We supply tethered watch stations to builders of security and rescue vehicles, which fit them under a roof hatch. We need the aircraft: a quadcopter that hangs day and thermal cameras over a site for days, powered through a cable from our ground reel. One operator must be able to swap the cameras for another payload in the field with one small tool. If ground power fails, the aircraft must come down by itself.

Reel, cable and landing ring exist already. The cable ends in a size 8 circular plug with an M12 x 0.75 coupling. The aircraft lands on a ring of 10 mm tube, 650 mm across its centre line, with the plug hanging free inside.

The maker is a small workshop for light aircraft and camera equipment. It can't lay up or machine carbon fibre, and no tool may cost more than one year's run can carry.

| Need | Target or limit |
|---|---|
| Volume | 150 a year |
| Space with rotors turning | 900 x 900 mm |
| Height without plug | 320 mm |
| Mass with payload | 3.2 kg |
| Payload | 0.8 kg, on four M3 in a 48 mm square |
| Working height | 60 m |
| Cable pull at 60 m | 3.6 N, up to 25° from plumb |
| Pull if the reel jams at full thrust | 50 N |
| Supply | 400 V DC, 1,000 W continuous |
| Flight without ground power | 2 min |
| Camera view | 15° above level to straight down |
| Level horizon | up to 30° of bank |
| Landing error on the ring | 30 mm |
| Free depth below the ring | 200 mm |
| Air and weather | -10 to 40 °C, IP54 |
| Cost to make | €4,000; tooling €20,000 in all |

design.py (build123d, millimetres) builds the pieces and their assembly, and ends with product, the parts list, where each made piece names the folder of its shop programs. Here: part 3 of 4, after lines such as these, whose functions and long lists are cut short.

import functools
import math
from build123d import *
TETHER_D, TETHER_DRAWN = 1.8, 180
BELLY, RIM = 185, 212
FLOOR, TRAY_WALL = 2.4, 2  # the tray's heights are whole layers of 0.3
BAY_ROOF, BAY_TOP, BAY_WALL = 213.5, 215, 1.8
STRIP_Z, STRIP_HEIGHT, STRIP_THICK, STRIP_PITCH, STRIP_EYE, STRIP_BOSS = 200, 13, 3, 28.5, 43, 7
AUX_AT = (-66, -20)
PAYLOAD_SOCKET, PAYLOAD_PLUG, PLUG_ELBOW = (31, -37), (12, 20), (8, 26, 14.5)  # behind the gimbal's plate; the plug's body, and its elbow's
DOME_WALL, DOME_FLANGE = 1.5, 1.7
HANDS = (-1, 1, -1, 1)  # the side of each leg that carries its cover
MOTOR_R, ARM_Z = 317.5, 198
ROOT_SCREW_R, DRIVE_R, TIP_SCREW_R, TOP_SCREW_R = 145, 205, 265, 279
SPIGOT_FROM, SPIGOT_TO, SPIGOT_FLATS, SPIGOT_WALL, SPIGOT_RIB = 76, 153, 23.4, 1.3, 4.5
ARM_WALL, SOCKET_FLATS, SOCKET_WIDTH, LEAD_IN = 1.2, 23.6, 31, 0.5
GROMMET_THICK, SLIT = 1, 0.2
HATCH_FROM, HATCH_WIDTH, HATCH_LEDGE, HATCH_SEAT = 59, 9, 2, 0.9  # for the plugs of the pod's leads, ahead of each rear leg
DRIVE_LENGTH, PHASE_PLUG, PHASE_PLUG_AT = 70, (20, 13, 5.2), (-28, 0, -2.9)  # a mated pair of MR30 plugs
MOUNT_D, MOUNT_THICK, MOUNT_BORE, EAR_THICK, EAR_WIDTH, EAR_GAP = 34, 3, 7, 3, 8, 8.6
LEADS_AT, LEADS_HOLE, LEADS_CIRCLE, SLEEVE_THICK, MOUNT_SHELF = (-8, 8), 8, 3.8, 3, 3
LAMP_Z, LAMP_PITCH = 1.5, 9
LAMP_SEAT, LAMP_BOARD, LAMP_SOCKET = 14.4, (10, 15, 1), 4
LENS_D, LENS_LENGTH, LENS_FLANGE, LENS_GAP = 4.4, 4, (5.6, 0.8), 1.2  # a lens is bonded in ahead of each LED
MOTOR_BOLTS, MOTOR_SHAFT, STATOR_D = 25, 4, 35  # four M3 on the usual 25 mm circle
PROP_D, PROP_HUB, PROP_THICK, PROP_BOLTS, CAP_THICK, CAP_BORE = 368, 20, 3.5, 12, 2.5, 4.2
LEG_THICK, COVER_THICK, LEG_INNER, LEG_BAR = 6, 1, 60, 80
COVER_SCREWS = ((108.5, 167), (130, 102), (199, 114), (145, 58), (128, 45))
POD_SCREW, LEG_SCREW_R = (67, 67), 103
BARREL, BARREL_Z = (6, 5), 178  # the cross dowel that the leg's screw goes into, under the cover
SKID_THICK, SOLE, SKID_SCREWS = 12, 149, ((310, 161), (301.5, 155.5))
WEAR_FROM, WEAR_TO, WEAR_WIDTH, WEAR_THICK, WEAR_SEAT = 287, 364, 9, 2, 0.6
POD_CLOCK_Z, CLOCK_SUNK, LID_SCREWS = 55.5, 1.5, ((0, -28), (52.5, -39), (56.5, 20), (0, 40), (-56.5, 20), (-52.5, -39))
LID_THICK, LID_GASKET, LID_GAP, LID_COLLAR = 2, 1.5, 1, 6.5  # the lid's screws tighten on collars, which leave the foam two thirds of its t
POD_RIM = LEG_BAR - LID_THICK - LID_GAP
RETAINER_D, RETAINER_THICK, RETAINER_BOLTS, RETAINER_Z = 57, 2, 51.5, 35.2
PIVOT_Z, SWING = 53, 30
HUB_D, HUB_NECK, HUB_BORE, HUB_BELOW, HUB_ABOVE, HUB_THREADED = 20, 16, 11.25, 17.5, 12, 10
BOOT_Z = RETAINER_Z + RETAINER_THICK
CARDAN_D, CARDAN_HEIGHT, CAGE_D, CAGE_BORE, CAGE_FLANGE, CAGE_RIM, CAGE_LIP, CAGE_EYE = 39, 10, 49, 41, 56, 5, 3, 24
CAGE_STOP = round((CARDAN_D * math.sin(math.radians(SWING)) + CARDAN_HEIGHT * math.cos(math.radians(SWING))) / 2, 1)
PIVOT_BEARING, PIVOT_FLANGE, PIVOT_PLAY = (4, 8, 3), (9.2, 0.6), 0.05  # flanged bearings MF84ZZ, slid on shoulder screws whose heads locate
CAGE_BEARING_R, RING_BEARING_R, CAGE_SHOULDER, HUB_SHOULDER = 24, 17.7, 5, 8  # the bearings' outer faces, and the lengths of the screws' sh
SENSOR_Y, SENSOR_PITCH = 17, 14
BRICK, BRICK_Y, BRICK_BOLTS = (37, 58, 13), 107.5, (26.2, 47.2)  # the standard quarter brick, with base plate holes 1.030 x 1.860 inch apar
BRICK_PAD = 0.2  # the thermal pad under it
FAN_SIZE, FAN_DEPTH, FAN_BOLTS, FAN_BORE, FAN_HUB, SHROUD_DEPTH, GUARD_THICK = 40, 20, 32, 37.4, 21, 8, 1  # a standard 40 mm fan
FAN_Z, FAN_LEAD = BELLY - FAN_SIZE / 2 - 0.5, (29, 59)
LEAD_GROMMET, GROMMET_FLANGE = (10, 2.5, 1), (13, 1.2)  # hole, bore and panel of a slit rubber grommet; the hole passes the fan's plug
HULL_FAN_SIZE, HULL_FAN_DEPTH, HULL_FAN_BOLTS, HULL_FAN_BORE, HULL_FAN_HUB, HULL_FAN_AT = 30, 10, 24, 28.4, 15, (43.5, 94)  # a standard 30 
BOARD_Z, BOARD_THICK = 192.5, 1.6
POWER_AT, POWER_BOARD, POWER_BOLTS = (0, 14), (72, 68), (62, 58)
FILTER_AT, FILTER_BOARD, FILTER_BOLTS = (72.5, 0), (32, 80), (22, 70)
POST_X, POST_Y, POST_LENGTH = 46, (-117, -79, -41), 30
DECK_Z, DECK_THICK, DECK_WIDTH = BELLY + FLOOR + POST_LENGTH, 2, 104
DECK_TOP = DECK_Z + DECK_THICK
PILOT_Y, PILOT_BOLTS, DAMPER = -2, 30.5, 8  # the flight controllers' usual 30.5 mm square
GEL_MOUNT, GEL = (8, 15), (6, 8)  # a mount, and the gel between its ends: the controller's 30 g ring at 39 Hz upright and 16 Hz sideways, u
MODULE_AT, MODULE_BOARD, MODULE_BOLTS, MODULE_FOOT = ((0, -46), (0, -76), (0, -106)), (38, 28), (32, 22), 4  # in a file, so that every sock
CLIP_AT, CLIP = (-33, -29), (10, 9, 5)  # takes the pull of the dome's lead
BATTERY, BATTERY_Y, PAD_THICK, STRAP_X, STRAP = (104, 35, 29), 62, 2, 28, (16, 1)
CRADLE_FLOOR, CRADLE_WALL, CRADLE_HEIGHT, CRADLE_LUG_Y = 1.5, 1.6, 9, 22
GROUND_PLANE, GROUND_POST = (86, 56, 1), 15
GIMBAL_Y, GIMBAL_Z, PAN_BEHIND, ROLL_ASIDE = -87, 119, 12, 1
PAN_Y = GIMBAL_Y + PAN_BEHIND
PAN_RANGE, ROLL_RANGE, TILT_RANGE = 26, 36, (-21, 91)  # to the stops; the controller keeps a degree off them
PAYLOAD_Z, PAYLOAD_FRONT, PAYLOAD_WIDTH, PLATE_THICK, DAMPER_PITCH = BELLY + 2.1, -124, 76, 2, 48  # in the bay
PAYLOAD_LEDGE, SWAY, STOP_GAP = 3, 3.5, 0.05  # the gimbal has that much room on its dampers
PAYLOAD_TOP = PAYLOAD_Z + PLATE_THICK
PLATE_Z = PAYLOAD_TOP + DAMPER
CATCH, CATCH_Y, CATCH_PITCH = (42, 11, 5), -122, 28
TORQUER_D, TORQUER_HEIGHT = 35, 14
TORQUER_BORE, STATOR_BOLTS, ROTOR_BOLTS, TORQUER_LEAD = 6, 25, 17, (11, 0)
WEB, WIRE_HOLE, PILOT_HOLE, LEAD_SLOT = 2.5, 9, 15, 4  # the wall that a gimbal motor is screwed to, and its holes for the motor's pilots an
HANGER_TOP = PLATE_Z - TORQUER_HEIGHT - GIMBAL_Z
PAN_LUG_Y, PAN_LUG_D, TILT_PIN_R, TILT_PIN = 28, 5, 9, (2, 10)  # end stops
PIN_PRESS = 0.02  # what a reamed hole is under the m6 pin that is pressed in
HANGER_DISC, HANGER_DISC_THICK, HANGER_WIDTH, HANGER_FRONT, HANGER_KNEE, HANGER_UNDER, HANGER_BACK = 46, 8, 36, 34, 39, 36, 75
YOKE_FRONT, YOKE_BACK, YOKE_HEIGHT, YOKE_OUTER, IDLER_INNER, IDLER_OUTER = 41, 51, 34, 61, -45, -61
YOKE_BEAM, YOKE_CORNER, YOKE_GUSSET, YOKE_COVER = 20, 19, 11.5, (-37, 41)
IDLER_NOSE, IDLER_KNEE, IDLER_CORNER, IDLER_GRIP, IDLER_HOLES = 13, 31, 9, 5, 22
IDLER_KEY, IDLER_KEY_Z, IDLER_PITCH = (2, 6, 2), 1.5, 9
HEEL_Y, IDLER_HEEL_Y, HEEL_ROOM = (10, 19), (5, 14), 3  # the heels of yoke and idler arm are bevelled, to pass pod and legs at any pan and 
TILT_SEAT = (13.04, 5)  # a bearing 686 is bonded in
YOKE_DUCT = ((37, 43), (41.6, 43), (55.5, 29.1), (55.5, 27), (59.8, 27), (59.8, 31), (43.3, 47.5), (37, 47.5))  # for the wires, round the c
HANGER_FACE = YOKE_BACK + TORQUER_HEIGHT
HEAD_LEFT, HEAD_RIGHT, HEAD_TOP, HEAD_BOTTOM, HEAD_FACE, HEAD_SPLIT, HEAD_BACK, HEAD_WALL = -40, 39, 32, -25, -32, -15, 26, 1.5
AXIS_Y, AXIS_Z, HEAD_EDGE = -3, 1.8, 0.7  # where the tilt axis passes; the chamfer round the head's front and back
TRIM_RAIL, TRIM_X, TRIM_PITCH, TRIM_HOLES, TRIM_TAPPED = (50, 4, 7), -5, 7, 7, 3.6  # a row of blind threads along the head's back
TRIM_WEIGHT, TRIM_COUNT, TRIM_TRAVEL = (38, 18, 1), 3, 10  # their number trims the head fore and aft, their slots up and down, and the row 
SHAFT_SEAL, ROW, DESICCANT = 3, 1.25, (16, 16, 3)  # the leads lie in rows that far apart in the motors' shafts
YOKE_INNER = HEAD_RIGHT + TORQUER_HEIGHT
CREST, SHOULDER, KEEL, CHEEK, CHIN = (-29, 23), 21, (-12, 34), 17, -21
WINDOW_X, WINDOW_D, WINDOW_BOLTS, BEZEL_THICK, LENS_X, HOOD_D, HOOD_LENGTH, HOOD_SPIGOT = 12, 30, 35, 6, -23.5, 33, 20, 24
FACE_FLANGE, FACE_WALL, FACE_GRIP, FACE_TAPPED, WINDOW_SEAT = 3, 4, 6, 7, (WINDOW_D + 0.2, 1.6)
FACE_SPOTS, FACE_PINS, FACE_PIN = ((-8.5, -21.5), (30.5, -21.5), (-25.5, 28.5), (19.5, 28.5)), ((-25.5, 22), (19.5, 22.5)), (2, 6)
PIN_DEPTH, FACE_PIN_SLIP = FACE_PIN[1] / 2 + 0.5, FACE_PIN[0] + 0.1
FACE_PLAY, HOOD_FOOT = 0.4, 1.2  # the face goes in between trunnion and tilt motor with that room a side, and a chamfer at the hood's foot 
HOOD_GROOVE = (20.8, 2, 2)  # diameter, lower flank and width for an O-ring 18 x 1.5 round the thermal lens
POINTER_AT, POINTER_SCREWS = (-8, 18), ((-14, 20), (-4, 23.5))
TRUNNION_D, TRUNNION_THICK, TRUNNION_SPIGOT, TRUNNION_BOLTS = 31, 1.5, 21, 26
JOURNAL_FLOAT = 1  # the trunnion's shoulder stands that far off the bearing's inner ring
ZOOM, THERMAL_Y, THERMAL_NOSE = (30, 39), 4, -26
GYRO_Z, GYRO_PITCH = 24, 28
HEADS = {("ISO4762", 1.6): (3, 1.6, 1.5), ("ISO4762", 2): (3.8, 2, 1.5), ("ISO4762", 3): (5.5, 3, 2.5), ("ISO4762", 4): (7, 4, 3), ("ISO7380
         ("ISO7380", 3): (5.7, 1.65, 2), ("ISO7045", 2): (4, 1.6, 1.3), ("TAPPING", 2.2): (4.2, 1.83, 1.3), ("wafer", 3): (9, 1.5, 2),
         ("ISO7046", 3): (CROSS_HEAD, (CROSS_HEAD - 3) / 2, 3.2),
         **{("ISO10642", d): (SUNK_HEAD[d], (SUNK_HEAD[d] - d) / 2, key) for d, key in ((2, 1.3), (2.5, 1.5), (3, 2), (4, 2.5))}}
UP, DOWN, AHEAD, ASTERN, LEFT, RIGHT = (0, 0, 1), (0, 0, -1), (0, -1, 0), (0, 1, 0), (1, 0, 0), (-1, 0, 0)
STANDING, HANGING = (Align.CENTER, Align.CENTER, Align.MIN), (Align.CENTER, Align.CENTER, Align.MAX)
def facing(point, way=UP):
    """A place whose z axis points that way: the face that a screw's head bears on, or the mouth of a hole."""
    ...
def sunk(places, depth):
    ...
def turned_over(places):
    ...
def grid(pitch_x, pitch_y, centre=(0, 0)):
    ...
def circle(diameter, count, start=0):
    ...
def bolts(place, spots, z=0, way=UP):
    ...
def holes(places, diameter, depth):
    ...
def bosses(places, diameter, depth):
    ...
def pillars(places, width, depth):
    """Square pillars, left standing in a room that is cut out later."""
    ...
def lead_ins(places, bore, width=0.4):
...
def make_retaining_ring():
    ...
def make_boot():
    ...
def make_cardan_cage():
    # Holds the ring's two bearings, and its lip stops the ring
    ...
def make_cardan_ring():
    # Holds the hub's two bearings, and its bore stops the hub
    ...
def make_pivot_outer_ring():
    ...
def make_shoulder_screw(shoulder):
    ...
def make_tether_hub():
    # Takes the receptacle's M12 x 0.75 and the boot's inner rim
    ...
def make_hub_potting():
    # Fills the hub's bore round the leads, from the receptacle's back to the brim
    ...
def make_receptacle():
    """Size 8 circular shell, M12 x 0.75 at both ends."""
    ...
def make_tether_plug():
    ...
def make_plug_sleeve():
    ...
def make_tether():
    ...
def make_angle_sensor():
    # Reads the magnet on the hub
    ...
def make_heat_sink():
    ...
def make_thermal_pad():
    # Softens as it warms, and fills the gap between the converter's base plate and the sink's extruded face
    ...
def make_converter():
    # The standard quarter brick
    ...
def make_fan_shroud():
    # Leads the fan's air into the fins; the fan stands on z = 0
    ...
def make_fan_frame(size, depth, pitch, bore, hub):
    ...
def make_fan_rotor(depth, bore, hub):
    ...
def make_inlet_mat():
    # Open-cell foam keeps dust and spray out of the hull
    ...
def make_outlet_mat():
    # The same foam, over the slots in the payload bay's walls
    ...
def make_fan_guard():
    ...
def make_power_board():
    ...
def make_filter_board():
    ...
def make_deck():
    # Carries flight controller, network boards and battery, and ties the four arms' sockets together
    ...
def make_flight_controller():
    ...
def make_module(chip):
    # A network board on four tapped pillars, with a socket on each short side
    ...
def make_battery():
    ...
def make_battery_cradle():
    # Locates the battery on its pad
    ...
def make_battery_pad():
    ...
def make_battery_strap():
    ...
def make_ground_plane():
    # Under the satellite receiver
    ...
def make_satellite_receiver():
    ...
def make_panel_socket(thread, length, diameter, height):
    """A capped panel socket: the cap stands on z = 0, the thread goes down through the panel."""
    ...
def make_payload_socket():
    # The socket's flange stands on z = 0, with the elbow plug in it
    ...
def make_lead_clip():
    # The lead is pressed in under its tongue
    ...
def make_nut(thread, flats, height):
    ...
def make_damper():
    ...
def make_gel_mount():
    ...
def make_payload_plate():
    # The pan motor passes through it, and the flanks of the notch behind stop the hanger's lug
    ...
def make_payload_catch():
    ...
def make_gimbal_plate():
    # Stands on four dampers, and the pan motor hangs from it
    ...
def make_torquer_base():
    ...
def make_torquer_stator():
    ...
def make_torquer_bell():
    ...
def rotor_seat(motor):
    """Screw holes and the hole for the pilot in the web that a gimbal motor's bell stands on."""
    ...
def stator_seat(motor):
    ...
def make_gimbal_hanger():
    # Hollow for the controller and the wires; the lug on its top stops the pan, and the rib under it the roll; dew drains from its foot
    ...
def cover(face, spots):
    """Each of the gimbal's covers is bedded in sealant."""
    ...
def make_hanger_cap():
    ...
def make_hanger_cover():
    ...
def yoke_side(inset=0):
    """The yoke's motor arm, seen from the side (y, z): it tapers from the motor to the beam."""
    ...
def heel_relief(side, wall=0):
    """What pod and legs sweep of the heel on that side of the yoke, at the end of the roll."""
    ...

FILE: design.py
def make_yoke():
    half, knee, hub = YOKE_BEAM / 2, YOKE_BACK - YOKE_CORNER, facing((ROLL_ASIDE, YOKE_FRONT, 0), AHEAD)
    beam = [(IDLER_INNER, YOKE_FRONT), (YOKE_INNER - YOKE_GUSSET, YOKE_FRONT), (YOKE_INNER, YOKE_FRONT - YOKE_GUSSET), (YOKE_OUTER, YOKE_FRONT - YOKE_GUSSET), (YOKE_OUTER, knee),
            (YOKE_OUTER - YOKE_CORNER, YOKE_BACK, 4), (IDLER_INNER, YOKE_BACK)]
    with BuildPart() as room:
        prism(Plane.YZ.offset(YOKE_INNER + WEB), yoke_side(1.8), YOKE_OUTER - YOKE_INNER)
        block((0, YOKE_COVER[1] - 2), (YOKE_FRONT, YOKE_BACK - WEB), (2 - half, half - 2))
        bosses([hub], YOKE_HEIGHT - 4, YOKE_BACK - YOKE_FRONT - WEB)
        prism(Plane.XY.offset(-3), outline(YOKE_DUCT), 9.5)
        pillars(YOKE_SIDE_SCREWS, 7, 10)
        pillars(YOKE_FRONT_SCREWS, 6, 10)
        add(heel_relief(1, 1.2), mode=Mode.SUBTRACT)
    with BuildPart() as yoke:
        prism(Plane.XY, outline(beam), half, both=True)
        prism(Plane.YZ.offset(YOKE_INNER), yoke_side(), YOKE_OUTER - YOKE_INNER)
        bosses([hub], YOKE_HEIGHT, YOKE_BACK - YOKE_FRONT)
        with Locations(IDLER_JOINT):  # locates the idler arm
            Box(2 * IDLER_KEY[0], *IDLER_KEY[1:])
        chamfer(yoke.faces().sort_by(Axis.X)[0].edges(), 0.4)
        add([room.part, heel_relief(1)], mode=Mode.SUBTRACT)
        rotor_seat(Pos(ROLL_ASIDE, 0) * ROLL_MOTOR)
        stator_seat(TILT_MOTOR)
        holes(YOKE_SIDE_SCREWS + YOKE_FRONT_SCREWS, 1.7, 6.5)
        holes(IDLER_SCREWS, 4, 7)
        holes([facing((ROLL_ASIDE, YOKE_FRONT + 4, -YOKE_HEIGHT / 2), DOWN)], 2, 3)  # a drain
    return yoke.part


def make_yoke_side_cover():
    outside = Plane.YZ.offset(YOKE_OUTER + COVER_THICK)
    relief = outside.to_local_coords(section(heel_relief(1), outside))
    with BuildSketch() as side:
        add(yoke_side())
        add(relief, mode=Mode.SUBTRACT)
        fillet(side.vertices().filter_by(lambda v: abs(v.X - HEEL_Y[1]) < 0.01), 2)
    return cover(side.sketch, [(place.position.Y, place.position.Z) for place in YOKE_SIDE_SCREWS])


def make_yoke_front_cover():
    with BuildSketch() as front:
        add(outline([(x, z, 1) for x, z in grid(YOKE_COVER[1] - YOKE_COVER[0], YOKE_BEAM, (sum(YOKE_COVER) / 2, 0))]))
        with Locations((ROLL_ASIDE, 0)):
            Circle(YOKE_HEIGHT / 2)
    return cover(front.sketch, [(place.position.X, place.position.Z) for place in YOKE_FRONT_SCREWS])


def make_idler_arm():
    side = [(-IDLER_NOSE, YOKE_HEIGHT / 2, 10), (IDLER_KNEE, YOKE_HEIGHT / 2, 10), (YOKE_BACK, YOKE_BEAM / 2, 2)]
    seat, (pin, _), play = facing((IDLER_INNER, 0, 0), LEFT), TILT_PIN, 0.2
    short = math.degrees((play - STOP_GAP) / TILT_PIN_R)
    with BuildPart() as arm:
        prism(Plane.YZ.offset(IDLER_OUTER), outline([*side, *((y, -z, r) for y, z, r in reversed(side))]), IDLER_INNER - IDLER_OUTER)
        chamfer(arm.faces().sort_by(Axis.X)[0].edges(), 1.2)
        split(bisect_by=Plane((IDLER_OUTER, YOKE_BACK - IDLER_CORNER, 0), z_dir=(-1, 1, 0)), keep=Keep.BOTTOM)
        add(heel_relief(-1), mode=Mode.SUBTRACT)
        block((IDLER_OUTER, IDLER_INNER), (IDLER_HEEL_Y[1], YOKE_BACK), (-YOKE_HEIGHT, -YOKE_BEAM / 2), Mode.SUBTRACT)
        holes([facing((IDLER_OUTER, 0, side * IDLER_HOLES / 2), RIGHT) for side in (1, -1)], 2, 6)
        with BuildSketch(Plane.YZ.offset(IDLER_INNER)):  # the ends of this groove stop the tilt
            with BuildLine():
                CenterArc((0, 0), TILT_PIN_R, 180 + TILT_RANGE[0] + short, TILT_RANGE[1] - TILT_RANGE[0] - 2 * short)
                offset(amount=pin / 2 + play, side=Side.BOTH)
            make_face()
        extrude(amount=-4, mode=Mode.SUBTRACT)
        with Locations(IDLER_JOINT):
            Box(2 * IDLER_KEY[0] + 1, IDLER_KEY[1] + play, IDLER_KEY[2] + play, mode=Mode.SUBTRACT)
        holes([seat], *TILT_SEAT)
        lead_ins([seat], TILT_SEAT[0])
        holes([seat], 10, 8)
        prism(Plane.YZ.offset(IDLER_INNER), outline([(y, z, 3) for y, z in grid(25, 13, (23, 7))]), IDLER_OUTER - IDLER_INNER + WEB, Mode.SUBTRACT)
        holes(turned_over(IDLER_SCREWS), 3.4, IDLER_GRIP)
        holes(turned_over(sunk(IDLER_SCREWS, -IDLER_GRIP)), 6, IDLER_INNER - IDLER_OUTER)
        for side, (y, z) in ((1, (3, 0)), (-1, (3, 0)), (-1, (0, -3))):  # the counterbores run out, and leave no feather edges
            with Locations(IDLER_JOINT * Pos(-IDLER_GRIP - 1.8, y, side * IDLER_PITCH / 2 + z)):
                Box(10, 6, 6, align=(Align.MAX, Align.CENTER, Align.CENTER), mode=Mode.SUBTRACT)
    return arm.part


def head_corners(inner=(), play=0):
    """The head seen from the front (x, z)."""
    left, right = HEAD_LEFT + play, HEAD_RIGHT - play
    return [(CREST[0], HEAD_TOP), (CREST[0], CHEEK, *inner), (left, CHEEK, 2), (left, CHIN, 5), (KEEL[0], CHIN, *inner), (KEEL[0], HEAD_BOTTOM), (KEEL[1], HEAD_BOTTOM),
            (KEEL[1], CHIN, *inner), (right, CHIN), (right, SHOULDER), (CREST[1], SHOULDER, *inner), (CREST[1], HEAD_TOP)]


def head_room():
    """The pocket in the head, which leaves a pillar at each of the face's screws."""
    w, left, right = HEAD_WALL, HEAD_LEFT + 3, HEAD_RIGHT - WEB
    with BuildSketch() as room:
        add(outline([(-22, HEAD_TOP - w, 5), (-22, CHEEK - w), (left, CHEEK - w, 5), (left, CHIN + w, 5), (-12, CHIN + w, 5), (-9, -16.5, 2), (-5.5, -16.5), (-5.5, HEAD_BOTTOM + w, 5),
                     (27.5, HEAD_BOTTOM + w, 5), (27.5, -17), (right, -17, 5), (right, SHOULDER - w, 5), (16, SHOULDER - w), (16, HEAD_TOP - w, 5)]))
    return room.sketch


def make_head_case():
    # The pocket for the cameras keeps the cutter's corner radii
    length, proud, height = TRIM_RAIL
    with BuildSketch() as rail:
        SlotOverall(length, height)
    with BuildPart() as case:
        prism(Plane.XZ.offset(-HEAD_BACK), outline(head_corners()), HEAD_BACK - HEAD_SPLIT)
        chamfer(case.faces().sort_by(Axis.Y)[-1].edges(), HEAD_EDGE)
        prism(Plane(TRIM), rail.sketch, -proud)
        holes(TRIM_THREADS, 2, TRIM_TAPPED)
        holes(TRIM_THREADS, 1.6, TRIM_TAPPED + 0.7)
        prism(Plane.XZ.offset(HEAD_WALL - HEAD_BACK), head_room(), HEAD_BACK - HEAD_SPLIT, Mode.SUBTRACT)
        rotor_seat(MOTOR_ON_HEAD)
        holes([TRUNNION], TRUNNION_SPIGOT, 4)
        lead_ins([TRUNNION], TRUNNION_SPIGOT, 0.3)
        holes(bolts(TRUNNION, TRUNNION_SPOTS), 2, 5)
        holes(FACE_PIN_HOLES, FACE_PIN[0] - PIN_PRESS, PIN_DEPTH)
        holes(FACE_SCREWS, 2.2, FACE_GRIP)
        holes(turned_over(FACE_SCREWS), 4.2, HEAD_BACK - HEAD_SPLIT)
        holes(CAMERA_SCREWS + GYRO_SCREWS, 2.2, HEAD_WALL)
    return case.part


def make_trim_weight():
    length, height, thick = TRIM_WEIGHT
    with BuildPart() as weight:
        with BuildSketch():
            RectangleRounded(length, height, 2)
            with Locations(*TRIM_SPOTS):
                SlotCenterToCenter(TRIM_TRAVEL, 2.3, rotation=90, mode=Mode.SUBTRACT)
        extrude(amount=thick)
    return weight.part


def make_shaft_seal():
    # Poured round the five leads in the head's end of the tilt shaft; they twist in the rest of its bore
    with BuildPart() as seal:
        Cylinder(TORQUER_BORE / 2, SHAFT_SEAL, align=HANGING)
        holes(bolts(HERE, [(k * ROW, 0) for k in (-1, 0, 1)]), 1.1, SHAFT_SEAL)
        holes(bolts(HERE, [(k * ROW, ROW) for k in (0, 1)]), 0.9, SHAFT_SEAL)
    return seal.part


def make_desiccant():
    # Keeps the window from misting
    with BuildPart() as pad:
        Box(*DESICCANT, align=STANDING)
    return pad.part


def face_box():
    """The part of the head's face that stands forward, beside the lens hood."""
    with BuildSketch() as face:
        add(outline([(CREST[0], HEAD_TOP), (CREST[0], 12), (KEEL[0], 0), (KEEL[0], HEAD_BOTTOM), (KEEL[1], HEAD_BOTTOM), (KEEL[1], SHOULDER), (CREST[1], SHOULDER, 3), (CREST[1], HEAD_TOP)]))
        with Locations((LENS_X, 0)):
            Circle(HOOD_D / 2 + 0.5, mode=Mode.SUBTRACT)
    return face.sketch


def face_room():
    return outline([(-4.5, HEAD_BOTTOM + 2, 4), (26.5, HEAD_BOTTOM + 2, 3), (26.5, -17), (32, -17, 3), (32, SHOULDER - 2, 4), (16, SHOULDER - 2), (16, HEAD_TOP - 2, 4), (-20, HEAD_TOP - 2, 4), (-20, 18.5, 3), (-13, 16), (-4.5, 8)])


def make_head_face():
    split_plane = Plane.XZ.offset(-HEAD_SPLIT)
    with BuildPart() as face:
        prism(split_plane, outline(head_corners((3,), FACE_PLAY)), FACE_FLANGE)
        prism(split_plane, face_box(), HEAD_SPLIT - HEAD_FACE)
        chamfer(face.faces().sort_by(Axis.Y)[0].edges(), HEAD_EDGE)
        prism(split_plane, face_room(), HEAD_SPLIT - HEAD_FACE - FACE_WALL, Mode.SUBTRACT)
        holes([BEZEL], WINDOW_D - 2, FACE_WALL)
        holes(bolts(BEZEL, BEZEL_SPOTS), 1.6, FACE_WALL)
        holes([facing((LENS_X, HEAD_SPLIT, 0), ASTERN)], HOOD_SPIGOT, FACE_FLANGE)
        holes(sunk(FACE_SCREWS, FACE_GRIP), 2, FACE_TAPPED)
        holes(sunk(FACE_SCREWS, FACE_GRIP), 1.6, FACE_TAPPED + 1)
        holes(turned_over(FACE_PIN_HOLES), FACE_PIN_SLIP, PIN_DEPTH)
        holes(bolts(FACE, [POINTER_AT]), 4, FACE_WALL)
        holes(bolts(FACE, POINTER_SCREWS), 1.8, FACE_WALL)
    return face.part


def make_window_bezel():
    with BuildPart() as bezel:
        with BuildSketch() as plan:
            Circle(WINDOW_BOLTS / 2 + 0.3)
            with Locations(*BEZEL_SPOTS):
                Circle(2)
            fillet(plan.vertices().filter_by(lambda v: abs(Vector(v).length - WINDOW_BOLTS / 2 - 0.3) < 0.01 and abs(v.Y) > 0.01), 1.6)
        extrude(amount=BEZEL_THICK)
        holes([facing((0, 0, BEZEL_THICK))], *WINDOW_SEAT)
        holes([facing((0, 0, BEZEL_THICK))], WINDOW_D - 2, BEZEL_THICK)
        holes(bolts(HERE, BEZEL_SPOTS, BEZEL_THICK), 1.8, BEZEL_THICK)
    return bezel.part


def make_disc(diameter, height):
    with BuildPart() as disc:
        Cylinder(diameter / 2, height, align=STANDING)
    return disc.part


def hood_section():
    outer, spigot = HOOD_D / 2, HOOD_SPIGOT / 2 - 0.03
    return [(9.5, -FACE_FLANGE), (spigot - 0.3, -FACE_FLANGE), (spigot, 0.3 - FACE_FLANGE), (spigot, 0), (outer - HOOD_FOOT, 0), (outer, HOOD_FOOT), (outer, HOOD_LENGTH - 0.5),
            (outer - 0.5, HOOD_LENGTH), (outer - 2.5, HOOD_LENGTH), (outer - 2.5, HOOD_LENGTH - 4), (outer - 4, HOOD_LENGTH - 4), (outer - 4, HOOD_LENGTH - 7), (9.5, HOOD_LENGTH - 10)]


def make_lens_hood():
    with BuildPart() as hood:
        turned(hood_section())
        diameter, flank, width = HOOD_GROOVE
        holes([facing((0, 0, flank + width))], diameter, width)
    return hood.part


def trunnion_section():
    spigot, journal, bearing = TRUNNION_SPIGOT / 2 - 0.03, 2.99, HEAD_LEFT - IDLER_INNER
    shoulder = bearing - JOURNAL_FLOAT  # the journal floats in the bearing 686; the tilt motor locates the head
    return [(0, -2), (spigot - 0.3, -2), (spigot, -1.7), (spigot, 0), (TRUNNION_D / 2, 0), (TRUNNION_D / 2, TRUNNION_THICK), (4, TRUNNION_THICK), (4, shoulder), (journal, shoulder),
            (journal, bearing + 5), (2.6, bearing + 5.4), (0, bearing + 5.4)]


def make_trunnion():
    with BuildPart() as trunnion:
        turned(trunnion_section())
        holes(bolts(HERE, TRUNNION_SPOTS, TRUNNION_THICK), 2.2, TRUNNION_THICK)
        holes([TILT_PIN_HOLE], TILT_PIN[0] - PIN_PRESS, TRUNNION_THICK + 2)
    return trunnion.part


def make_zoom_camera():
    # Behind the window
    floor, back = HEAD_BOTTOM + HEAD_WALL, HEAD_BACK - HEAD_WALL - 1
    with BuildPart() as camera:
        block((WINDOW_X - ZOOM[0] / 2, WINDOW_X + ZOOM[0] / 2), (HEAD_SPLIT + 1, back), (floor + 3.5, floor + ZOOM[1]))
        block((WINDOW_X - 10, WINDOW_X + 10.5), (HEAD_SPLIT + 1, back), (floor, floor + 3.5))
        bosses([facing((WINDOW_X, HEAD_FACE + FACE_WALL + 0.5, 0), AHEAD)], 27, 17)
        holes([facing((WINDOW_X, HEAD_FACE + FACE_WALL + 0.5, 0), AHEAD)], 20, 1.5)
        holes(sunk(CAMERA_SCREWS[:2], HEAD_WALL), 2, 4.5)
    return camera.part


def make_thermal_camera():
    with BuildPart() as camera:
        block((LENS_X - 10.5, LENS_X + 10.5), (THERMAL_Y - 9, THERMAL_Y + 12), (-10.5, 10.5))
        block((LENS_X - 5, LENS_X + 7.5), (THERMAL_Y - 9, HEAD_BACK - HEAD_WALL - 0.5), (CHIN + HEAD_WALL, -10.5))
        bosses([facing((LENS_X, THERMAL_NOSE, 0), AHEAD)], 18.4, THERMAL_Y - THERMAL_NOSE)
        holes(sunk(CAMERA_SCREWS[2:], HEAD_WALL), 2, 4.5)
    return camera.part


def make_thermal_lens():
    with BuildPart() as lens:
        with BuildSketch(Plane.XZ):
            with BuildLine():
                Polyline((0, 2), (0, 0), (6, 0))
                RadiusArc((6, 0), (0, 2), -10)
            make_face()
        revolve(axis=Axis.Z)
    return lens.part


def make_pointer():
    """In the coordinates of the head's face."""
    with BuildPart() as pointer:
        bosses(bolts(HERE, [POINTER_AT], -0.5), 3.8, 10)
        prism(Plane.XY.offset(-FACE_WALL), outline([(-16, 18, 1), (-8, 15.5, 1), (-1.5, 21, 1), (-2.5, 26.5, 1), (-16, 22.5, 1)]), -4)
        holes(bolts(HERE, POINTER_SCREWS, -FACE_WALL), 1.6, 4)
    return pointer.part


def make_gyro_board():
    # On the head's back wall
    middle, back = sum(CREST) / 2, HEAD_BACK - HEAD_WALL
    with BuildPart() as board:
        block((middle - 17, middle + 17), (back - 5.6, back - 4), (GYRO_Z - 4, GYRO_Z + 4))
        block((middle - 7, middle + 7), (back - 10, back - 5.6), (GYRO_Z - 3, GYRO_Z + 3))
        bosses(sunk(GYRO_SCREWS, HEAD_WALL), 4.5, 4)
        holes(sunk(GYRO_SCREWS, HEAD_WALL), 2, 5.6)
    return board.part


def make_head_cooler():
    with BuildPart() as cooler:
        Box(30, 26, 1, align=STANDING)
        with GridLocations(2.9, 0, 11, 1):
            Box(1, 26, 4, align=STANDING)
    return cooler.part


def make_gimbal_controller():
    # In the hanger
    with BuildPart() as board:
        block((-11, 11), (-12, 12), (0, 2.6))
        block((-5, 5), (-5, 5), (2.6, 4.2))
        for end in (1, -1):
            block((-8, 8), (end * 7, end * 12), (2.6, 7.6))
    return board.part


# ---------------------------------------------------------------- standard parts
# Every screw in a metal thread has a dry nylon locking patch (DIN 267-28). No anaerobic locker or retainer is used anywhere, as it cracks ASA

@functools.cache
def make_screw(kind, d, length):
    across, high, key = HEADS[kind, d]
    r, tip = d / 2, 0.8 * d if kind == "TAPPING" else 0.12 * d
    shank = [(0, -length), (0.2 * r if kind == "TAPPING" else r - tip, -length), (r, tip - length)]
    head = {**dict.fromkeys(("ISO10642", "ISO7046"), [(r, -high), (across / 2, 0), (0, 0)]),
            "ISO4762": [(r, 0), (across / 2, 0), (across / 2, high, 0.1 * d), (0, high)],
            "wafer": [(r, 0), (across / 2, 0), (across / 2, high, 0.9), (0, high)]}.get(kind, [(r, 0), (across / 2, 0), (across / 2, 0.3 * high), (0.4 * across, 0.75 * high), (0.25 * across, high), (0, high)])
    with BuildPart() as screw:
        turned(shank + head)
        if kind == "ISO7046":  # a cross recess
            for plane in (Plane.XZ, Plane.YZ):
                prism(plane, outline([(-key / 2, 0), (-0.5, -high), (0.5, -high), (key / 2, 0)]), 0.4, Mode.SUBTRACT, both=True)
        else:
            prism(Plane.XY.offset(head[-1][1]), hexagon(key), -0.6 * high, Mode.SUBTRACT)
    return screw.part


@functools.cache
def make_insert(d, length):
    # Knurled, and melted into its hole
    with BuildPart() as insert:
        Cylinder(d / 2 + 0.5, length, align=HANGING)
        Cylinder(d / 2, length, align=HANGING, mode=Mode.SUBTRACT)
    return insert.part


def make_grommet():
    (hole, bore, panel), (flange, thick) = LEAD_GROMMET, GROMMET_FLANGE
    with BuildPart() as grommet:
        turned([(bore / 2, -thick), (flange / 2, -thick, 0.5), (flange / 2, 0), (hole / 2, 0), (hole / 2, panel), (flange / 2, panel), (flange / 2, panel + thick, 0.5), (bore / 2, panel + thick)])
        block((0, flange), (-SLIT / 2, SLIT / 2), (-thick, panel + thick), Mode.SUBTRACT)
    return grommet.part


def make_o_ring(bore, cord):
    with BuildPart() as ring:
        Torus((bore + cord) / 2, cord / 2)
    return ring.part


def make_dowel(d, length):
    with BuildPart() as pin:
        Cylinder(d / 2, length, align=STANDING)
        chamfer(pin.edges().filter_by(GeomType.CIRCLE), 0.3)
    return pin.part


# ---------------------------------------------------------------- the place of every copy

def each(outer, inner):
    return [a * b for a in outer for b in inner]


def handed(make):
    """Places on each leg, which depend on the side that its cover is on."""
    return [leg * place for leg, hand in zip(LEGS, HANDS) for place in make(hand)]


def cover_side(spots, hand, height):
    return bolts(HERE, spots, -hand * height, (0, 0, -hand))


LENS_SEATS = [Pos(0, k * LAMP_PITCH / 2, LAMP_BOARD[2] + LENS_GAP) for k in (1, -1)]
PIVOT_FACES = each([PIVOT], CAGE_BEARINGS + RING_BEARINGS)
PIVOT_BEARINGS = sunk(PIVOT_FACES, PIVOT_BEARING[2])
RECEPTACLE = PIVOT * Pos(0, 0, -HUB_BELOW)
TETHER = RECEPTACLE * Pos(0, 0, -63.5)
CAGE_TOP = PIVOT_Z + CAGE_STOP + CAGE_LIP
TILT_BEARING = YOKE * facing((IDLER_INNER, 0, 0), RIGHT)
HOOD = HEAD * facing((LENS_X, HEAD_SPLIT - FACE_FLANGE, 0), AHEAD)
OUTSIDE_LEG = LEG_THICK / 2 + COVER_THICK
PLACES = {
    "Tray": [TRAY],
    "Rim insert": RIM_INSERTS,
    "Tray insert": [*bolts(STRIP, STRIP_SPOTS), *bolts(HERE, BOARD_SPOTS, BOARD_Z), *bolts(HERE, DECK_SPOTS, DECK_Z), *bolts(HERE, CATCH_SPOTS, PAYLOAD_TOP, DOWN),
                    *HULL_FAN_SEATS],
    "Hatch cover": each(ARMS[1:3], [Pos(0, 0, BELLY + HATCH_SEAT - COVER_THICK)]),
    "Front strip": [STRIP],
    "Strip insert": bolts(STRIP, EYE_SPOTS, STRIP_BOSS),
    "Strip screw": bolts(STRIP, STRIP_SPOTS, STRIP_THICK),
    "Accessory socket": [facing((*AUX_AT, BELLY), DOWN)],
    "Accessory nut": [Pos(*AUX_AT, BELLY + FLOOR)],
    "Dome": [HERE],
    "Dome gasket": [Pos(0, 0, RIM)],
    "Dome screw": DOME_SCREWS,
    "Aerial socket": STUDS,
    "Aerial nut": turned_over(sunk(STUDS, DOME_WALL)),
    "Roof post": sunk(ROOF_SCREWS, DOME_WALL + GROUND_POST),
    "Roof screw": [*ROOF_SCREWS, *turned_over(sunk(ROOF_SCREWS, DOME_WALL + GROUND_POST + GROUND_PLANE[2]))],

    "Ground plane": [GROUND],
    "Satellite receiver": [GROUND * Pos(0, 0, GROUND_PLANE[2])],

    "Arm": ARMS,
    "Arm spigot": ARMS,
    "Arm grommet": [arm * Plane((SPIGOT_FROM - GROMMET_THICK * (hand < 0), 0, ARM_Z), x_dir=(0, -hand, 0), z_dir=(-hand, 0, 0)).location for arm, hand in zip(ARMS, HANDS)],
    "Root screw": each(ARMS, ARM_SCREWS[:2]),
    "Arm screw": each(ARMS, ARM_SCREWS[2:]),
    "Motor drive": each(ARMS, [Pos(DRIVE_R, 0, BELLY + ARM_WALL)]),
    "Drive screw": each(ARMS, [DRIVE_SCREW]),
    "Phase plug": each(HOUSINGS, [Pos(PHASE_PLUG_AT)]),
    "Motor housing": HOUSINGS,
    "Housing insert": each(ARMS, HOUSING_INSERTS),
    "Side screw": each(HOUSINGS, SIDE_SCREWS),
    "Red lamp board": LAMPS[:2],
    "Green lamp board": LAMPS[2:],
    "White lamp lens": each(LAMPS, LENS_SEATS[:1]),
    "Red lamp lens": each(LAMPS[:2], LENS_SEATS[1:]),
    "Green lamp lens": each(LAMPS[2:], LENS_SEATS[1:]),
    "Motor mount": HOUSINGS,
    "Motor screw": each(MOTORS, bolts(HERE, MOUNT_SPOTS, -MOUNT_THICK, DOWN)),
    "Mount screw": each(MOTORS, bolts(HERE, HOUSING_SPOTS, -MOUNT_THICK - MOUNT_SHELF, DOWN)),
    "Lead sleeve": each(MOTORS, [Pos(*LEADS_AT, -1)]),
    "Motor base": MOTORS,
    "Motor stator": MOTORS,
    "Motor bearing": each(MOTORS, [Pos(0, 0, 1), Pos(0, 0, 20)]),
    "Motor bell": BELLS,
    "Motor circlip": sunk(BELLS, -0.45),
    "Anticlockwise propeller": PROPS[0::2],
    "Clockwise propeller": PROPS[1::2],
    "Propeller cap": sunk(PROPS, -PROP_THICK),
    "Propeller screw": [place for prop in PROPS for place in bolts(prop, circle(PROP_BOLTS, 2), PROP_THICK + CAP_THICK)],

    "Leg": LEGS[0::2],
    "Mirrored leg": LEGS[1::2],
    "Leg insert": handed(lambda hand: cover_side(COVER_SCREWS, -hand, LEG_THICK / 2)),
    "Leg cover": handed(lambda hand: [Pos(0, 0, -hand * (OUTSIDE_LEG - COVER_THICK / 2) - COVER_THICK / 2)]),
    "Cover screw": handed(lambda hand: cover_side(COVER_SCREWS, hand, OUTSIDE_LEG)),
    "Leg screw": each(ARMS, [LEG_SCREW]),
    "Cross dowel": handed(lambda hand: [Pos(LEG_SCREW_R, BARREL_Z, -hand * LEG_THICK / 2) * Rot(0, 180 * (hand > 0), 0)]),
    "Skid": LEGS,
    "Lug insert": each(LEGS, LUG_INSERTS),
    "Skid screw": handed(lambda hand: cover_side(SKID_SCREWS, hand, SKID_THICK / 2)),
    "Skid sleeve nut": handed(lambda hand: cover_side(SKID_SCREWS, -hand, SKID_THICK / 2)),
    "Wear strip": each(ARMS, [Pos(0, 0, SOLE + WEAR_SEAT - WEAR_THICK)]),

    "Pod": [HERE],
    "Pod insert": POD_INSERTS,
    "Pod screw": sunk(POD_INSERTS, -LEG_THICK - COVER_THICK),
    "Pod grommet": POD_GROMMETS,
    "Lid gasket": [Pos(0, 0, POD_RIM)],
    "Pod lid": [Pos(0, 0, POD_RIM + LID_GAP)],
    "Lid insert": bolts(HERE, LID_SCREWS, POD_RIM),
    "Lid screw": bolts(HERE, LID_SCREWS, LEG_BAR),
    "Vent": [VENT],
    "Cage screw": [CLOCK_SCREW],
    "Retaining ring": [Pos(0, 0, RETAINER_Z)],
    "Retaining screw": bolts(HERE, RETAINER_SPOTS, RETAINER_Z, DOWN),
    "Boot": [Pos(0, 0, BOOT_Z)],
    "Cardan cage": [PIVOT],
    "Cardan ring": [PIVOT],
    "Tether hub": [PIVOT],
    "Pivot bearing outer ring": PIVOT_BEARINGS,
    "Pivot bearing inner ring": PIVOT_BEARINGS,
    "Ring pivot screw": sunk(PIVOT_FACES[:2], -PIVOT_PLAY),
    "Hub pivot screw": sunk(PIVOT_FACES[2:], -PIVOT_PLAY),
    "Hub potting": [PIVOT],
    "Angle magnet": [PIVOT * Pos(0, 0, HUB_ABOVE)],
    "Angle sensor": [Pos(0, SENSOR_Y, CAGE_TOP)],
    "Sensor screw": bolts(HERE, SENSOR_SPOTS, CAGE_TOP + 1.6),
    "Tether receptacle": [RECEPTACLE],
    "Tether plug": [RECEPTACLE * Pos(0, 0, -9)],
    "Plug sleeve": [RECEPTACLE * Pos(0, 0, -50.5)],
    "Tether": [TETHER],

    "Heat sink": [Pos(0, 0, BELLY)],
    "Sink screw": bolts(HERE, SINK_SPOTS + SHROUD_SPOTS, BELLY + FLOOR),
    "Thermal pad": [Pos(0, BRICK_Y, BELLY)],
    "Converter": [Pos(0, BRICK_Y, BELLY + BRICK_PAD)],
    "Converter screw": bolts(HERE, BRICK_SPOTS, BELLY + BRICK_PAD + 4),
    "Fan lead grommet": [Pos(*FAN_LEAD, BELLY)],
    "Fan shroud": [FAN],
    "Shroud insert": [*bolts(HERE, SHROUD_SPOTS, BELLY), *bolts(FAN, grid(FAN_BOLTS, FAN_BOLTS))],
    "Fan frame": [FAN],
    "Fan rotor": [FAN],
    "Fan guard": [FAN * Pos(0, 0, FAN_DEPTH)],
    "Fan screw": bolts(FAN, grid(FAN_BOLTS, FAN_BOLTS), FAN_DEPTH + GUARD_THICK),
    "Inlet mat": [Pos(*HULL_FAN_AT, BELLY + FLOOR)],
    "Outlet mat": AIR_OUTLETS,
    "Hull fan frame": [HULL_FAN],
    "Hull fan rotor": [HULL_FAN],
    "Hull fan screw": sunk(HULL_FAN_SEATS, -HULL_FAN_DEPTH),
    "Power board": [Pos(*POWER_AT, BOARD_Z)],
    "Filter board": [Pos(*FILTER_AT, BOARD_Z)],
    "Board screw": bolts(HERE, BOARD_SPOTS, BOARD_Z + BOARD_THICK),
    "Deck post": bolts(HERE, POST_SPOTS, BELLY + FLOOR),
    "Post screw": [*bolts(HERE, POST_SPOTS, BELLY, DOWN), *bolts(HERE, POST_SPOTS, DECK_TOP)],
    "Deck": [Pos(0, 0, DECK_Z)],
    "Deck screw": bolts(HERE, DECK_SPOTS, DECK_TOP),
    "Controller damper": bolts(HERE, PILOT_SPOTS, DECK_TOP),
    "Controller screw": [*bolts(HERE, PILOT_SPOTS, DECK_Z, DOWN), *bolts(HERE, PILOT_SPOTS, DECK_TOP + GEL_MOUNT[1] + 2)],
    "Flight controller": [Pos(0, PILOT_Y, DECK_TOP + GEL_MOUNT[1])],
    "Lead clip": [Pos(*CLIP_AT, DECK_TOP)],
    "Tether modem": [Pos(*MODULE_AT[0], DECK_TOP)],
    "Network switch": [Pos(*MODULE_AT[1], DECK_TOP)],
    "Video encoder": [Pos(*MODULE_AT[2], DECK_TOP)],
    "Module screw": bolts(HERE, MODULE_SPOTS, DECK_Z, DOWN),
    "Battery cradle": [Pos(0, BATTERY_Y, DECK_TOP)],
    "Cradle insert": bolts(HERE, CRADLE_SPOTS, DECK_TOP, DOWN),
    "Cradle screw": bolts(HERE, CRADLE_SPOTS, DECK_Z, DOWN),
    "Battery pad": [Pos(0, BATTERY_Y, DECK_TOP + CRADLE_FLOOR)],
    "Battery": [Pos(0, BATTERY_Y, DECK_TOP + CRADLE_FLOOR + PAD_THICK)],
    "Battery strap": [Pos(side * STRAP_X, BATTERY_Y, DECK_Z) for side in (1, -1)],

    "Payload socket": [Plane((*PAYLOAD_SOCKET, BAY_ROOF), x_dir=RIGHT, z_dir=DOWN).location],
    "Payload nut": [Pos(*PAYLOAD_SOCKET, BAY_TOP)],
    "Payload plate": [Pos(0, 0, PAYLOAD_Z)],
    "Payload catch": [Pos(0, CATCH_Y, PAYLOAD_Z)],
    "Catch screw": bolts(HERE, CATCH_SPOTS, PAYLOAD_Z - CATCH[2], DOWN),
    "Gimbal damper": bolts(HERE, DAMPER_SPOTS, PAYLOAD_TOP),
    "Damper screw": [*bolts(HERE, DAMPER_SPOTS, PAYLOAD_Z, DOWN), *bolts(HERE, DAMPER_SPOTS, PLATE_Z + PLATE_THICK)],
    "Gimbal plate": [Pos(0, PAN_Y, PLATE_Z)],
    "Gimbal motor base": STATORS,
    "Gimbal motor stator": STATORS,
    "Gimbal motor bearing": each(STATORS, [Pos(0, 0, 1), Pos(0, 0, 7)]),
    "Gimbal motor encoder": sunk(STATORS, -3.2),
    "Gimbal motor bell": ROTORS,
    "Stator screw": [place for motor, web in zip(STATORS, (PLATE_THICK, WEB, WEB)) for place in bolts(motor, STATOR_SPOTS, -web, DOWN)],
    "Rotor screw": [place for motor in ROTORS for place in bolts(motor, ROTOR_SPOTS, TORQUER_HEIGHT + WEB)],
    "Gimbal hanger": [PAN],
    "Hanger cap": [PAN * Pos(0, PAN_BEHIND, HANGER_TOP - HANGER_DISC_THICK - COVER_THICK)],
    "Hanger cover": [PAN * Plane.XZ.offset(-HANGER_BACK - COVER_THICK).location],
    "Hanger screw": each([PAN], sunk(HANGER_CAP_SCREWS + HANGER_BACK_SCREWS, -COVER_THICK)),
    "Gimbal controller": [PAN * Pos(0, HANGER_FACE - 12, HANGER_UNDER + 2)],
    "Yoke": [YOKE],
    "Yoke insert": each([YOKE], IDLER_SCREWS),
    "Yoke side cover": [YOKE * Plane.YZ.offset(YOKE_OUTER).location],
    "Yoke front cover": [YOKE * Plane.XZ.offset(-YOKE_FRONT).location],
    "Yoke screw": each([YOKE], sunk(YOKE_SIDE_SCREWS + YOKE_FRONT_SCREWS, -COVER_THICK)),
    "Idler arm": [YOKE],
    "Idler screw": each([YOKE], sunk(IDLER_SCREWS, -IDLER_GRIP)),
    "Tilt bearing outer ring": [TILT_BEARING],
    "Tilt bearing inner ring": [TILT_BEARING],
    "Head case": [HEAD],
    "Face pin": each([HEAD], sunk(FACE_PIN_HOLES, FACE_PIN[1] / 2)),
    "Head face": [HEAD],
    "Face screw": each([HEAD], FACE_SCREWS),
    "Head cooler": [HEAD * Pos(-6, 4, HEAD_TOP)],
    "Trunnion": [HEAD * TRUNNION],
    "Trunnion screw": bolts(HEAD * TRUNNION, TRUNNION_SPOTS, TRUNNION_THICK),
    "Tilt stop pin": sunk([HEAD * TRUNNION * TILT_PIN_HOLE], TRUNNION_THICK + 2),
    "Window bezel": [HEAD * BEZEL],
    "Window": [HEAD * BEZEL * Pos(0, 0, BEZEL_THICK - WINDOW_SEAT[1])],
    "Bezel screw": bolts(HEAD * BEZEL, BEZEL_SPOTS, BEZEL_THICK),
    "Pointer screw": bolts(HEAD * FACE, POINTER_SCREWS),
    "Lens hood": [HOOD],
    "Lens seal": [HOOD * Pos(0, 0, HOOD_GROOVE[1] + HOOD_GROOVE[2] / 2)],
    "Zoom camera": [HEAD],
    "Thermal camera": [HEAD],
    "Thermal lens": [HEAD * facing((LENS_X, THERMAL_NOSE, 0), AHEAD)],
    "Pointer": [HEAD * FACE],
    "Gyro board": [HEAD],
    "Camera screw": each([HEAD], CAMERA_SCREWS + GYRO_SCREWS),
    "Shaft seal": [ROTORS[2] * Pos(0, 0, TORQUER_HEIGHT + WEB - 0.5)],
    "Desiccant": [HEAD * facing((LENS_X, HEAD_BACK - HEAD_WALL, 0), AHEAD)],
    "Trim weight": [HEAD * TRIM * Pos(0, 0, k * TRIM_WEIGHT[2]) for k in range(TRIM_COUNT)],
    "Trim screw": bolts(HEAD * TRIM, TRIM_SPOTS, TRIM_COUNT * TRIM_WEIGHT[2]),
}
AIR = Pos(0, 0, TETHER_DRAWN - TETHER.position.Z)


def copies(name, part):
    return [AIR * place * part for place in PLACES[name]]


if __name__ == "__main__":
    assembly = Compound(children=[
        *copies("Tray", make_tray()),  # Tray
        *copies("Rim insert", make_insert(2.5, 4)),  # Rim insert
        *copies("Tray insert", make_insert(3, 4)),  # Tray insert
        *copies("Hatch cover", make_hatch_cover()),  # Hatch cover
        *copies("Front strip", make_front_strip()),  # Front strip
        *copies("Strip insert", make_insert(3, 4)),  # Strip insert
        *copies("Strip screw", make_screw("ISO7046", 3, 8)),  # Strip screw
        *copies("Accessory socket", make_panel_socket(12, 9, 20, 16)),  # Accessory socket
        *copies("Accessory nut", make_nut(12, 15, 3)),  # Accessory nut
        *copies("Dome", make_dome()),  # Dome
        *copies("Dome gasket", make_dome_gasket()),  # Dome gasket
        *copies("Dome screw", make_screw("ISO7380", 2.5, 6)),  # Dome screw
        *copies("Aerial socket", make_panel_socket(6, 8, 11, 7)),  # Aerial socket
        *copies("Aerial nut", make_nut(6, 8, 2)),  # Aerial nut
        *copies("Roof post", make_nut(3, 5.5, GROUND_POST)),  # Roof post
        *copies("Roof screw", make_screw("ISO7380", 3, 6)),  # Roof screw
        *copies("Ground plane", make_ground_plane()),  # Ground plane
        *copies("Satellite receiver", make_satellite_receiver()),  # Satellite receiver
        *copies("Arm", make_arm()),  # Arm
        *copies("Arm spigot", make_arm_spigot()),  # Arm spigot
        *copies("Arm grommet", make_arm_grommet()),  # Arm grommet
        *copies("Root screw", make_screw("wafer", 3, 10)),  # Root screw
        *copies("Arm screw", make_screw("wafer", 3, 6)),  # Arm screw
        *copies("Motor drive", make_motor_drive()),  # Motor drive
        *copies("Drive screw", make_screw("ISO7380", 3, 6)),  # Drive screw
        *copies("Phase plug", make_phase_plug()),  # Phase plug
        *copies("Motor housing", make_motor_housing()),  # Motor housing
        *copies("Housing insert", make_insert(3, 4)),  # Housing insert
        *copies("Side screw", make_screw("ISO4762", 3, 12)),  # Side screw
        *copies("Red lamp board", make_lamp_board()),  # Red lamp board
        *copies("Green lamp board", make_lamp_board()),  # Green lamp board
        *copies("White lamp lens", make_lamp_lens()),  # White lamp lens
        *copies("Red lamp lens", make_lamp_lens()),  # Red lamp lens
        *copies("Green lamp lens", make_lamp_lens()),  # Green lamp lens
        *copies("Motor mount", make_motor_mount()),  # Motor mount
        *copies("Motor screw", make_screw("ISO10642", 3, 8)),  # Motor screw
        *copies("Mount screw", make_screw("ISO4762", 3, 10)),  # Mount screw
        *copies("Lead sleeve", make_lead_sleeve()),  # Lead sleeve
        *copies("Motor base", make_motor_base()),  # Motor base
        *copies("Motor stator", make_motor_stator()),  # Motor stator
        *copies("Motor bearing", make_ring(MOTOR_SHAFT + 0.1, 11, 4)),  # Motor bearing
        *copies("Motor bell", make_motor_bell()),  # Motor bell
        *copies("Motor circlip", make_ring(MOTOR_SHAFT, 6.5, 0.5)),  # Motor circlip
        *copies("Anticlockwise propeller", make_propeller(1)),  # Anticlockwise propeller
        *copies("Clockwise propeller", make_propeller(-1)),  # Clockwise propeller
        *copies("Propeller cap", make_propeller_cap()),  # Propeller cap
        *copies("Propeller screw", make_screw("ISO7380", 3, 10)),  # Propeller screw
        *copies("Leg", make_leg(-1)),  # Leg
        *copies("Mirrored leg", make_leg(1)),  # Mirrored leg
        *copies("Leg insert", make_insert(2, 3)),  # Leg insert
        *copies("Leg cover", make_leg_cover()),  # Leg cover
        *copies("Cover screw", make_screw("ISO7045", 2, 6)),  # Cover screw
        *copies("Leg screw", make_screw("ISO7380", 3, 35)),  # Leg screw
        *copies("Cross dowel", make_cross_dowel()),  # Cross dowel
        *copies("Skid", make_skid()),  # Skid
        *copies("Lug insert", make_insert(3, 4)),  # Lug insert
        *copies("Skid screw", make_screw("ISO10642", 2.5, 8)),  # Skid screw
        *copies("Skid sleeve nut", make_sleeve_nut()),  # Skid sleeve nut
        *copies("Wear strip", make_wear_strip()),  # Wear strip
        *copies("Pod", make_pod()),  # Pod
        *copies("Pod insert", make_insert(4, 6)),  # Pod insert
        *copies("Pod screw", make_screw("ISO4762", 4, 12)),  # Pod screw
        *copies("Pod grommet", make_pod_grommet()),  # Pod grommet
        *copies("Lid gasket", make_lid_gasket()),  # Lid gasket
        *copies("Pod lid", make_pod_lid()),  # Pod lid
        *copies("Lid insert", make_insert(3, 4)),  # Lid insert
        *copies("Lid screw", make_screw("ISO7380", 3, 8)),  # Lid screw
        *copies("Vent", make_vent()),  # Vent
        *copies("Cage screw", make_screw("ISO10642", 4, 10)),  # Cage screw
        *copies("Retaining ring", make_retaining_ring()),  # Retaining ring
        *copies("Retaining screw", make_screw("ISO10642", 2, 10)),  # Retaining screw
        *copies("Boot", make_boot()),  # Boot
        *copies("Cardan cage", make_cardan_cage()),  # Cardan cage
        *copies("Cardan ring", make_cardan_ring()),  # Cardan ring
        *copies("Tether hub", make_tether_hub()),  # Tether hub
        *copies("Pivot bearing outer ring", make_pivot_outer_ring()),  # Pivot bearing outer ring
        *copies("Pivot bearing inner ring", make_ring(PIVOT_BEARING[0], 5.2, PIVOT_BEARING[2])),  # Pivot bearing inner ring
        *copies("Ring pivot screw", make_shoulder_screw(CAGE_SHOULDER)),  # Ring pivot screw
        *copies("Hub pivot screw", make_shoulder_screw(HUB_SHOULDER)),  # Hub pivot screw
        *copies("Hub potting", make_hub_potting()),  # Hub potting
        *copies("Angle magnet", make_ring(12, 18, 2)),  # Angle magnet
        *copies("Angle sensor", make_angle_sensor()),  # Angle sensor
        *copies("Sensor screw", make_screw("ISO7045", 2, 4)),  # Sensor screw
        *copies("Tether receptacle", make_receptacle()),  # Tether receptacle
        *copies("Tether plug", make_tether_plug()),  # Tether plug
        *copies("Plug sleeve", make_plug_sleeve()),  # Plug sleeve
        *copies("Tether", make_tether()),  # Tether
        *copies("Heat sink", make_heat_sink()),  # Heat sink
        *copies("Sink screw", make_screw("ISO7380", 3, 6)),  # Sink screw
        *copies("Thermal pad", make_thermal_pad()),  # Thermal pad
        *copies("Converter", make_converter()),  # Converter
        *copies("Converter screw", make_screw("ISO4762", 3, 8)),  # Converter screw
        *copies("Fan lead grommet", make_grommet()),  # Fan lead grommet
        *copies("Fan shroud", make_fan_shroud()),  # Fan shroud
        *copies("Shroud insert", make_insert(3, 4)),  # Shroud insert
        *copies("Fan frame", make_fan_frame(FAN_SIZE, FAN_DEPTH, FAN_BOLTS, FAN_BORE, FAN_HUB)),  # Fan frame
        *copies("Fan rotor", make_fan_rotor(FAN_DEPTH, FAN_BORE, FAN_HUB)),  # Fan rotor
        *copies("Fan guard", make_fan_guard()),  # Fan guard
        *copies("Fan screw", make_screw("ISO7380", 3, 25)),  # Fan screw
        *copies("Inlet mat", make_inlet_mat()),  # Inlet mat
        *copies("Outlet mat", make_outlet_mat()),  # Outlet mat
        *copies("Hull fan frame", make_fan_frame(HULL_FAN_SIZE, HULL_FAN_DEPTH, HULL_FAN_BOLTS, HULL_FAN_BORE, HULL_FAN_HUB)),  # Hull fan frame
        *copies("Hull fan rotor", make_fan_rotor(HULL_FAN_DEPTH, HULL_FAN_BORE, HULL_FAN_HUB)),  # Hull fan rotor
        *copies("Hull fan screw", make_screw("ISO7380", 3, 16)),  # Hull fan screw
        *copies("Power board", make_power_board()),  # Power board
        *copies("Filter board", make_filter_board()),  # Filter board
        *copies("Board screw", make_screw("ISO7380", 3, 6)),  # Board screw
        *copies("Deck post", make_nut(3, 5.5, POST_LENGTH)),  # Deck post
        *copies("Post screw", make_screw("ISO7380", 3, 8)),  # Post screw
        *copies("Deck", make_deck()),  # Deck
        *copies("Deck screw", make_screw("wafer", 3, 6)),  # Deck screw
        *copies("Controller damper", make_gel_mount()),  # Controller damper
        *copies("Controller screw", make_screw("ISO7380", 3, 5)),  # Controller screw
        *copies("Flight controller", make_flight_controller()),  # Flight controller
        *copies("Lead clip", make_lead_clip()),  # Lead clip
        *copies("Tether modem", make_module((16, 14, 7))),  # Tether modem
        *copies("Network switch", make_module((12, 12, 2))),  # Network switch
        *copies("Video encoder", make_module((18, 18, 5))),  # Video encoder
        *copies("Module screw", make_screw("ISO7380", 2.5, 6)),  # Module screw
        *copies("Battery cradle", make_battery_cradle()),  # Battery cradle
        *copies("Cradle insert", make_insert(3, 4)),  # Cradle insert

        *copies("Cradle screw", make_screw("ISO7380", 3, 6)),  # Cradle screw
        *copies("Battery pad", make_battery_pad()),  # Battery pad
        *copies("Battery", make_battery()),  # Battery
        *copies("Battery strap", make_battery_strap()),  # Battery strap
        *copies("Payload socket", make_payload_socket()),  # Payload socket
        *copies("Payload nut", make_nut(10, 13, 2)),  # Payload nut
        *copies("Payload plate", make_payload_plate()),  # Payload plate
        *copies("Payload catch", make_payload_catch()),  # Payload catch
        *copies("Catch screw", make_screw("ISO7380", 3, 12)),  # Catch screw
        *copies("Gimbal damper", make_damper()),  # Gimbal damper
        *copies("Damper screw", make_screw("ISO7380", 3, 5)),  # Damper screw
        *copies("Gimbal plate", make_gimbal_plate()),  # Gimbal plate
        *copies("Gimbal motor base", make_torquer_base()),  # Gimbal motor base
        *copies("Gimbal motor stator", make_torquer_stator()),  # Gimbal motor stator
        *copies("Gimbal motor bearing", make_ring(8.1, 12, 2.5)),  # Gimbal motor bearing
        *copies("Gimbal motor encoder", make_ring(14.2, 21, 1)),  # Gimbal motor encoder
        *copies("Gimbal motor bell", make_torquer_bell()),  # Gimbal motor bell
        *copies("Stator screw", make_screw("ISO7380", 2.5, 6)),  # Stator screw
        *copies("Rotor screw", make_screw("ISO7380", 2.5, 6)),  # Rotor screw
        *copies("Gimbal hanger", make_gimbal_hanger()),  # Gimbal hanger
        *copies("Hanger cap", make_hanger_cap()),  # Hanger cap
        *copies("Hanger cover", make_hanger_cover()),  # Hanger cover
        *copies("Hanger screw", make_screw("TAPPING", 2.2, 6.5)),  # Hanger screw
        *copies("Gimbal controller", make_gimbal_controller()),  # Gimbal controller
        *copies("Yoke", make_yoke()),  # Yoke
        *copies("Yoke insert", make_insert(3, 4)),  # Yoke insert
        *copies("Yoke side cover", make_yoke_side_cover()),  # Yoke side cover
        *copies("Yoke front cover", make_yoke_front_cover()),  # Yoke front cover
        *copies("Yoke screw", make_screw("TAPPING", 2.2, 6.5)),  # Yoke screw
        *copies("Idler arm", make_idler_arm()),  # Idler arm
        *copies("Idler screw", make_screw("ISO4762", 3, 10)),  # Idler screw
        *copies("Tilt bearing outer ring", make_ring(8.3, 13, 5)),  # Tilt bearing outer ring
        *copies("Tilt bearing inner ring", make_ring(6, 8.2, 5)),  # Tilt bearing inner ring
        *copies("Head case", make_head_case()),  # Head case
        *copies("Head face", make_head_face()),  # Head face
        *copies("Face screw", make_screw("ISO4762", 2, 12)),  # Face screw
        *copies("Face pin", make_dowel(*FACE_PIN)),  # Face pin
        *copies("Head cooler", make_head_cooler()),  # Head cooler
        *copies("Trunnion", make_trunnion()),  # Trunnion
        *copies("Trunnion screw", make_screw("ISO7045", 2, 4)),  # Trunnion screw
        *copies("Tilt stop pin", make_dowel(*TILT_PIN)),  # Tilt stop pin
        *copies("Window bezel", make_window_bezel()),  # Window bezel
        *copies("Window", make_disc(WINDOW_D, 1.5)),  # Window
        *copies("Bezel screw", make_screw("ISO4762", 1.6, 10)),  # Bezel screw
        *copies("Pointer screw", make_screw("ISO4762", 1.6, 8)),  # Pointer screw
        *copies("Lens hood", make_lens_hood()),  # Lens hood
        *copies("Lens seal", make_o_ring(18, 1.5)),  # Lens seal
        *copies("Zoom camera", make_zoom_camera()),  # Zoom camera
        *copies("Thermal camera", make_thermal_camera()),  # Thermal camera
        *copies("Thermal lens", make_thermal_lens()),  # Thermal lens
        *copies("Pointer", make_pointer()),  # Pointer
        *copies("Gyro board", make_gyro_board()),  # Gyro board
        *copies("Camera screw", make_screw("ISO7045", 2, 5)),  # Camera screw
        *copies("Shaft seal", make_shaft_seal()),  # Shaft seal
        *copies("Desiccant", make_desiccant()),  # Desiccant
        *copies("Trim weight", make_trim_weight()),  # Trim weight
        *copies("Trim screw", make_screw("ISO4762", 2, 6)),  # Trim screw
    ])

    ASA, LAMINATE, ALUMINIUM = "ASA", "phenolic laminate", "aluminium 6061-T6"
    BLACK, CARBON, ANODISED, OLIVE = "#26262a plastic", "#1b1d1f plastic", "black anodised", "#6b6848 paint"
    STEEL, DARK_STEEL = "stainless steel", "blackened steel"
    LIFT_MOTOR = "brushless outrunner motor 3512, 400 KV, 24 V 400 W, shaft 4"
    GIMBAL_MOTOR = "brushless gimbal motor 2804 with hollow shaft, labyrinth seal and absolute encoder, 24 V 10 W"
    COOLING_FAN = "sealed axial fan with brushless motor, 40 x 40 x 20, 24 V 4 W"
    SMALL_FAN = "sealed axial fan with brushless motor, 30 x 30 x 10, 24 V 1.5 W"
    TETHER_PLUG = "tether cable, two conductors in aramid braid, with circular plug size 8 and saddle clamp, 600 V 7 A"
    FLANGED_BEARING = "flanged ball bearing MF84ZZ, 4 x 8 x 3, shielded"
    THERMAL_CORE = "thermal camera core 640 x 512 with lens, 5 V 1 W"
    ROTOR_NAMES = ("front left rotor", "rear left rotor", "rear right rotor", "front right rotor")

    def made(folder, material, finish):
        return {"folder": folder, "material": material, "finish": finish}

    def bought(name, material, finish, grams, threads=()):
        return {"bought": name, "material": material, "finish": finish, "grams": grams, **({"threads": threads} if threads else {})}

    def screw(name, finish=STEEL):
        return {"bought": name, "finish": finish}

    def thread(d, start, end, pitch=None, male=False):
        return {"male": male, "d": d, "pitch": pitch or {1.6: 0.35, 2: 0.4, 2.5: 0.45, 3: 0.5}[d], "from": list(start), "to": list(end)}

    def tapped(spots, d, start, end):
        return [thread(d, (x, y, start), (x, y, end)) for x, y in spots]

    def point(place, at=(0, 0, 0)):
        return [round(v, 3) for v in (AIR * place * Pos(*at)).position]

    def way(place, along=UP):
        return [round(v, 5) for v in (place * Pos(*along)).position - place.position]

    def named(name, *numbers):
        return [f"{name}-{k}" for k in numbers or range(1, len(PLACES[name]) + 1)]

    def share(name, k, among=4):
        """The numbers of the copies that belong to the k-th arm or gimbal motor."""
        count = len(PLACES[name]) // among
        return range(k * count + 1, (k + 1) * count + 1)

    def put(name, numbers=(), along=UP, travel=30):
        """A step for each way that these copies come from: along is given in the copy's own coordinates."""
        steps = {}
        for k in numbers or range(1, len(PLACES[name]) + 1):
            steps.setdefault(tuple(way(PLACES[name][k - 1], along)), []).append(f"{name}-{k}")
        return [{"put": names, "from": list(direction), "travel": travel} for direction, names in steps.items()]

    def group(name, steps, **how):
        return [{"group": name, "steps": steps}, {"put": ["@" + name], **how}]

    def unit(names, direction, travel=30):
        return [{"put": names, "from": direction, "travel": travel}]

    def joined(name, to, how, numbers=()):
        return [[copy, to, how] for copy in named(name, *numbers)]

    def propeller(k):
        return f"{'Clockwise' if k % 2 else 'Anticlockwise'} propeller-{k // 2 + 1}"

    def leg(k):
        return f"{'Mirrored leg' if k % 2 else 'Leg'}-{k // 2 + 1}"

    def lenses(k):
        return [f"White lamp lens-{k + 1}", f"{'Green' if k > 1 else 'Red'} lamp lens-{k % 2 + 1}"]

    def lamp_board(k):
        return f"{'Green' if k > 1 else 'Red'} lamp board-{k % 2 + 1}"

    def torquer(k):
        return [*(f"Gimbal motor {part}-{k + 1}" for part in ("base", "stator", "encoder")), *named("Gimbal motor bearing", *share("Gimbal motor bearing", k, 3))]
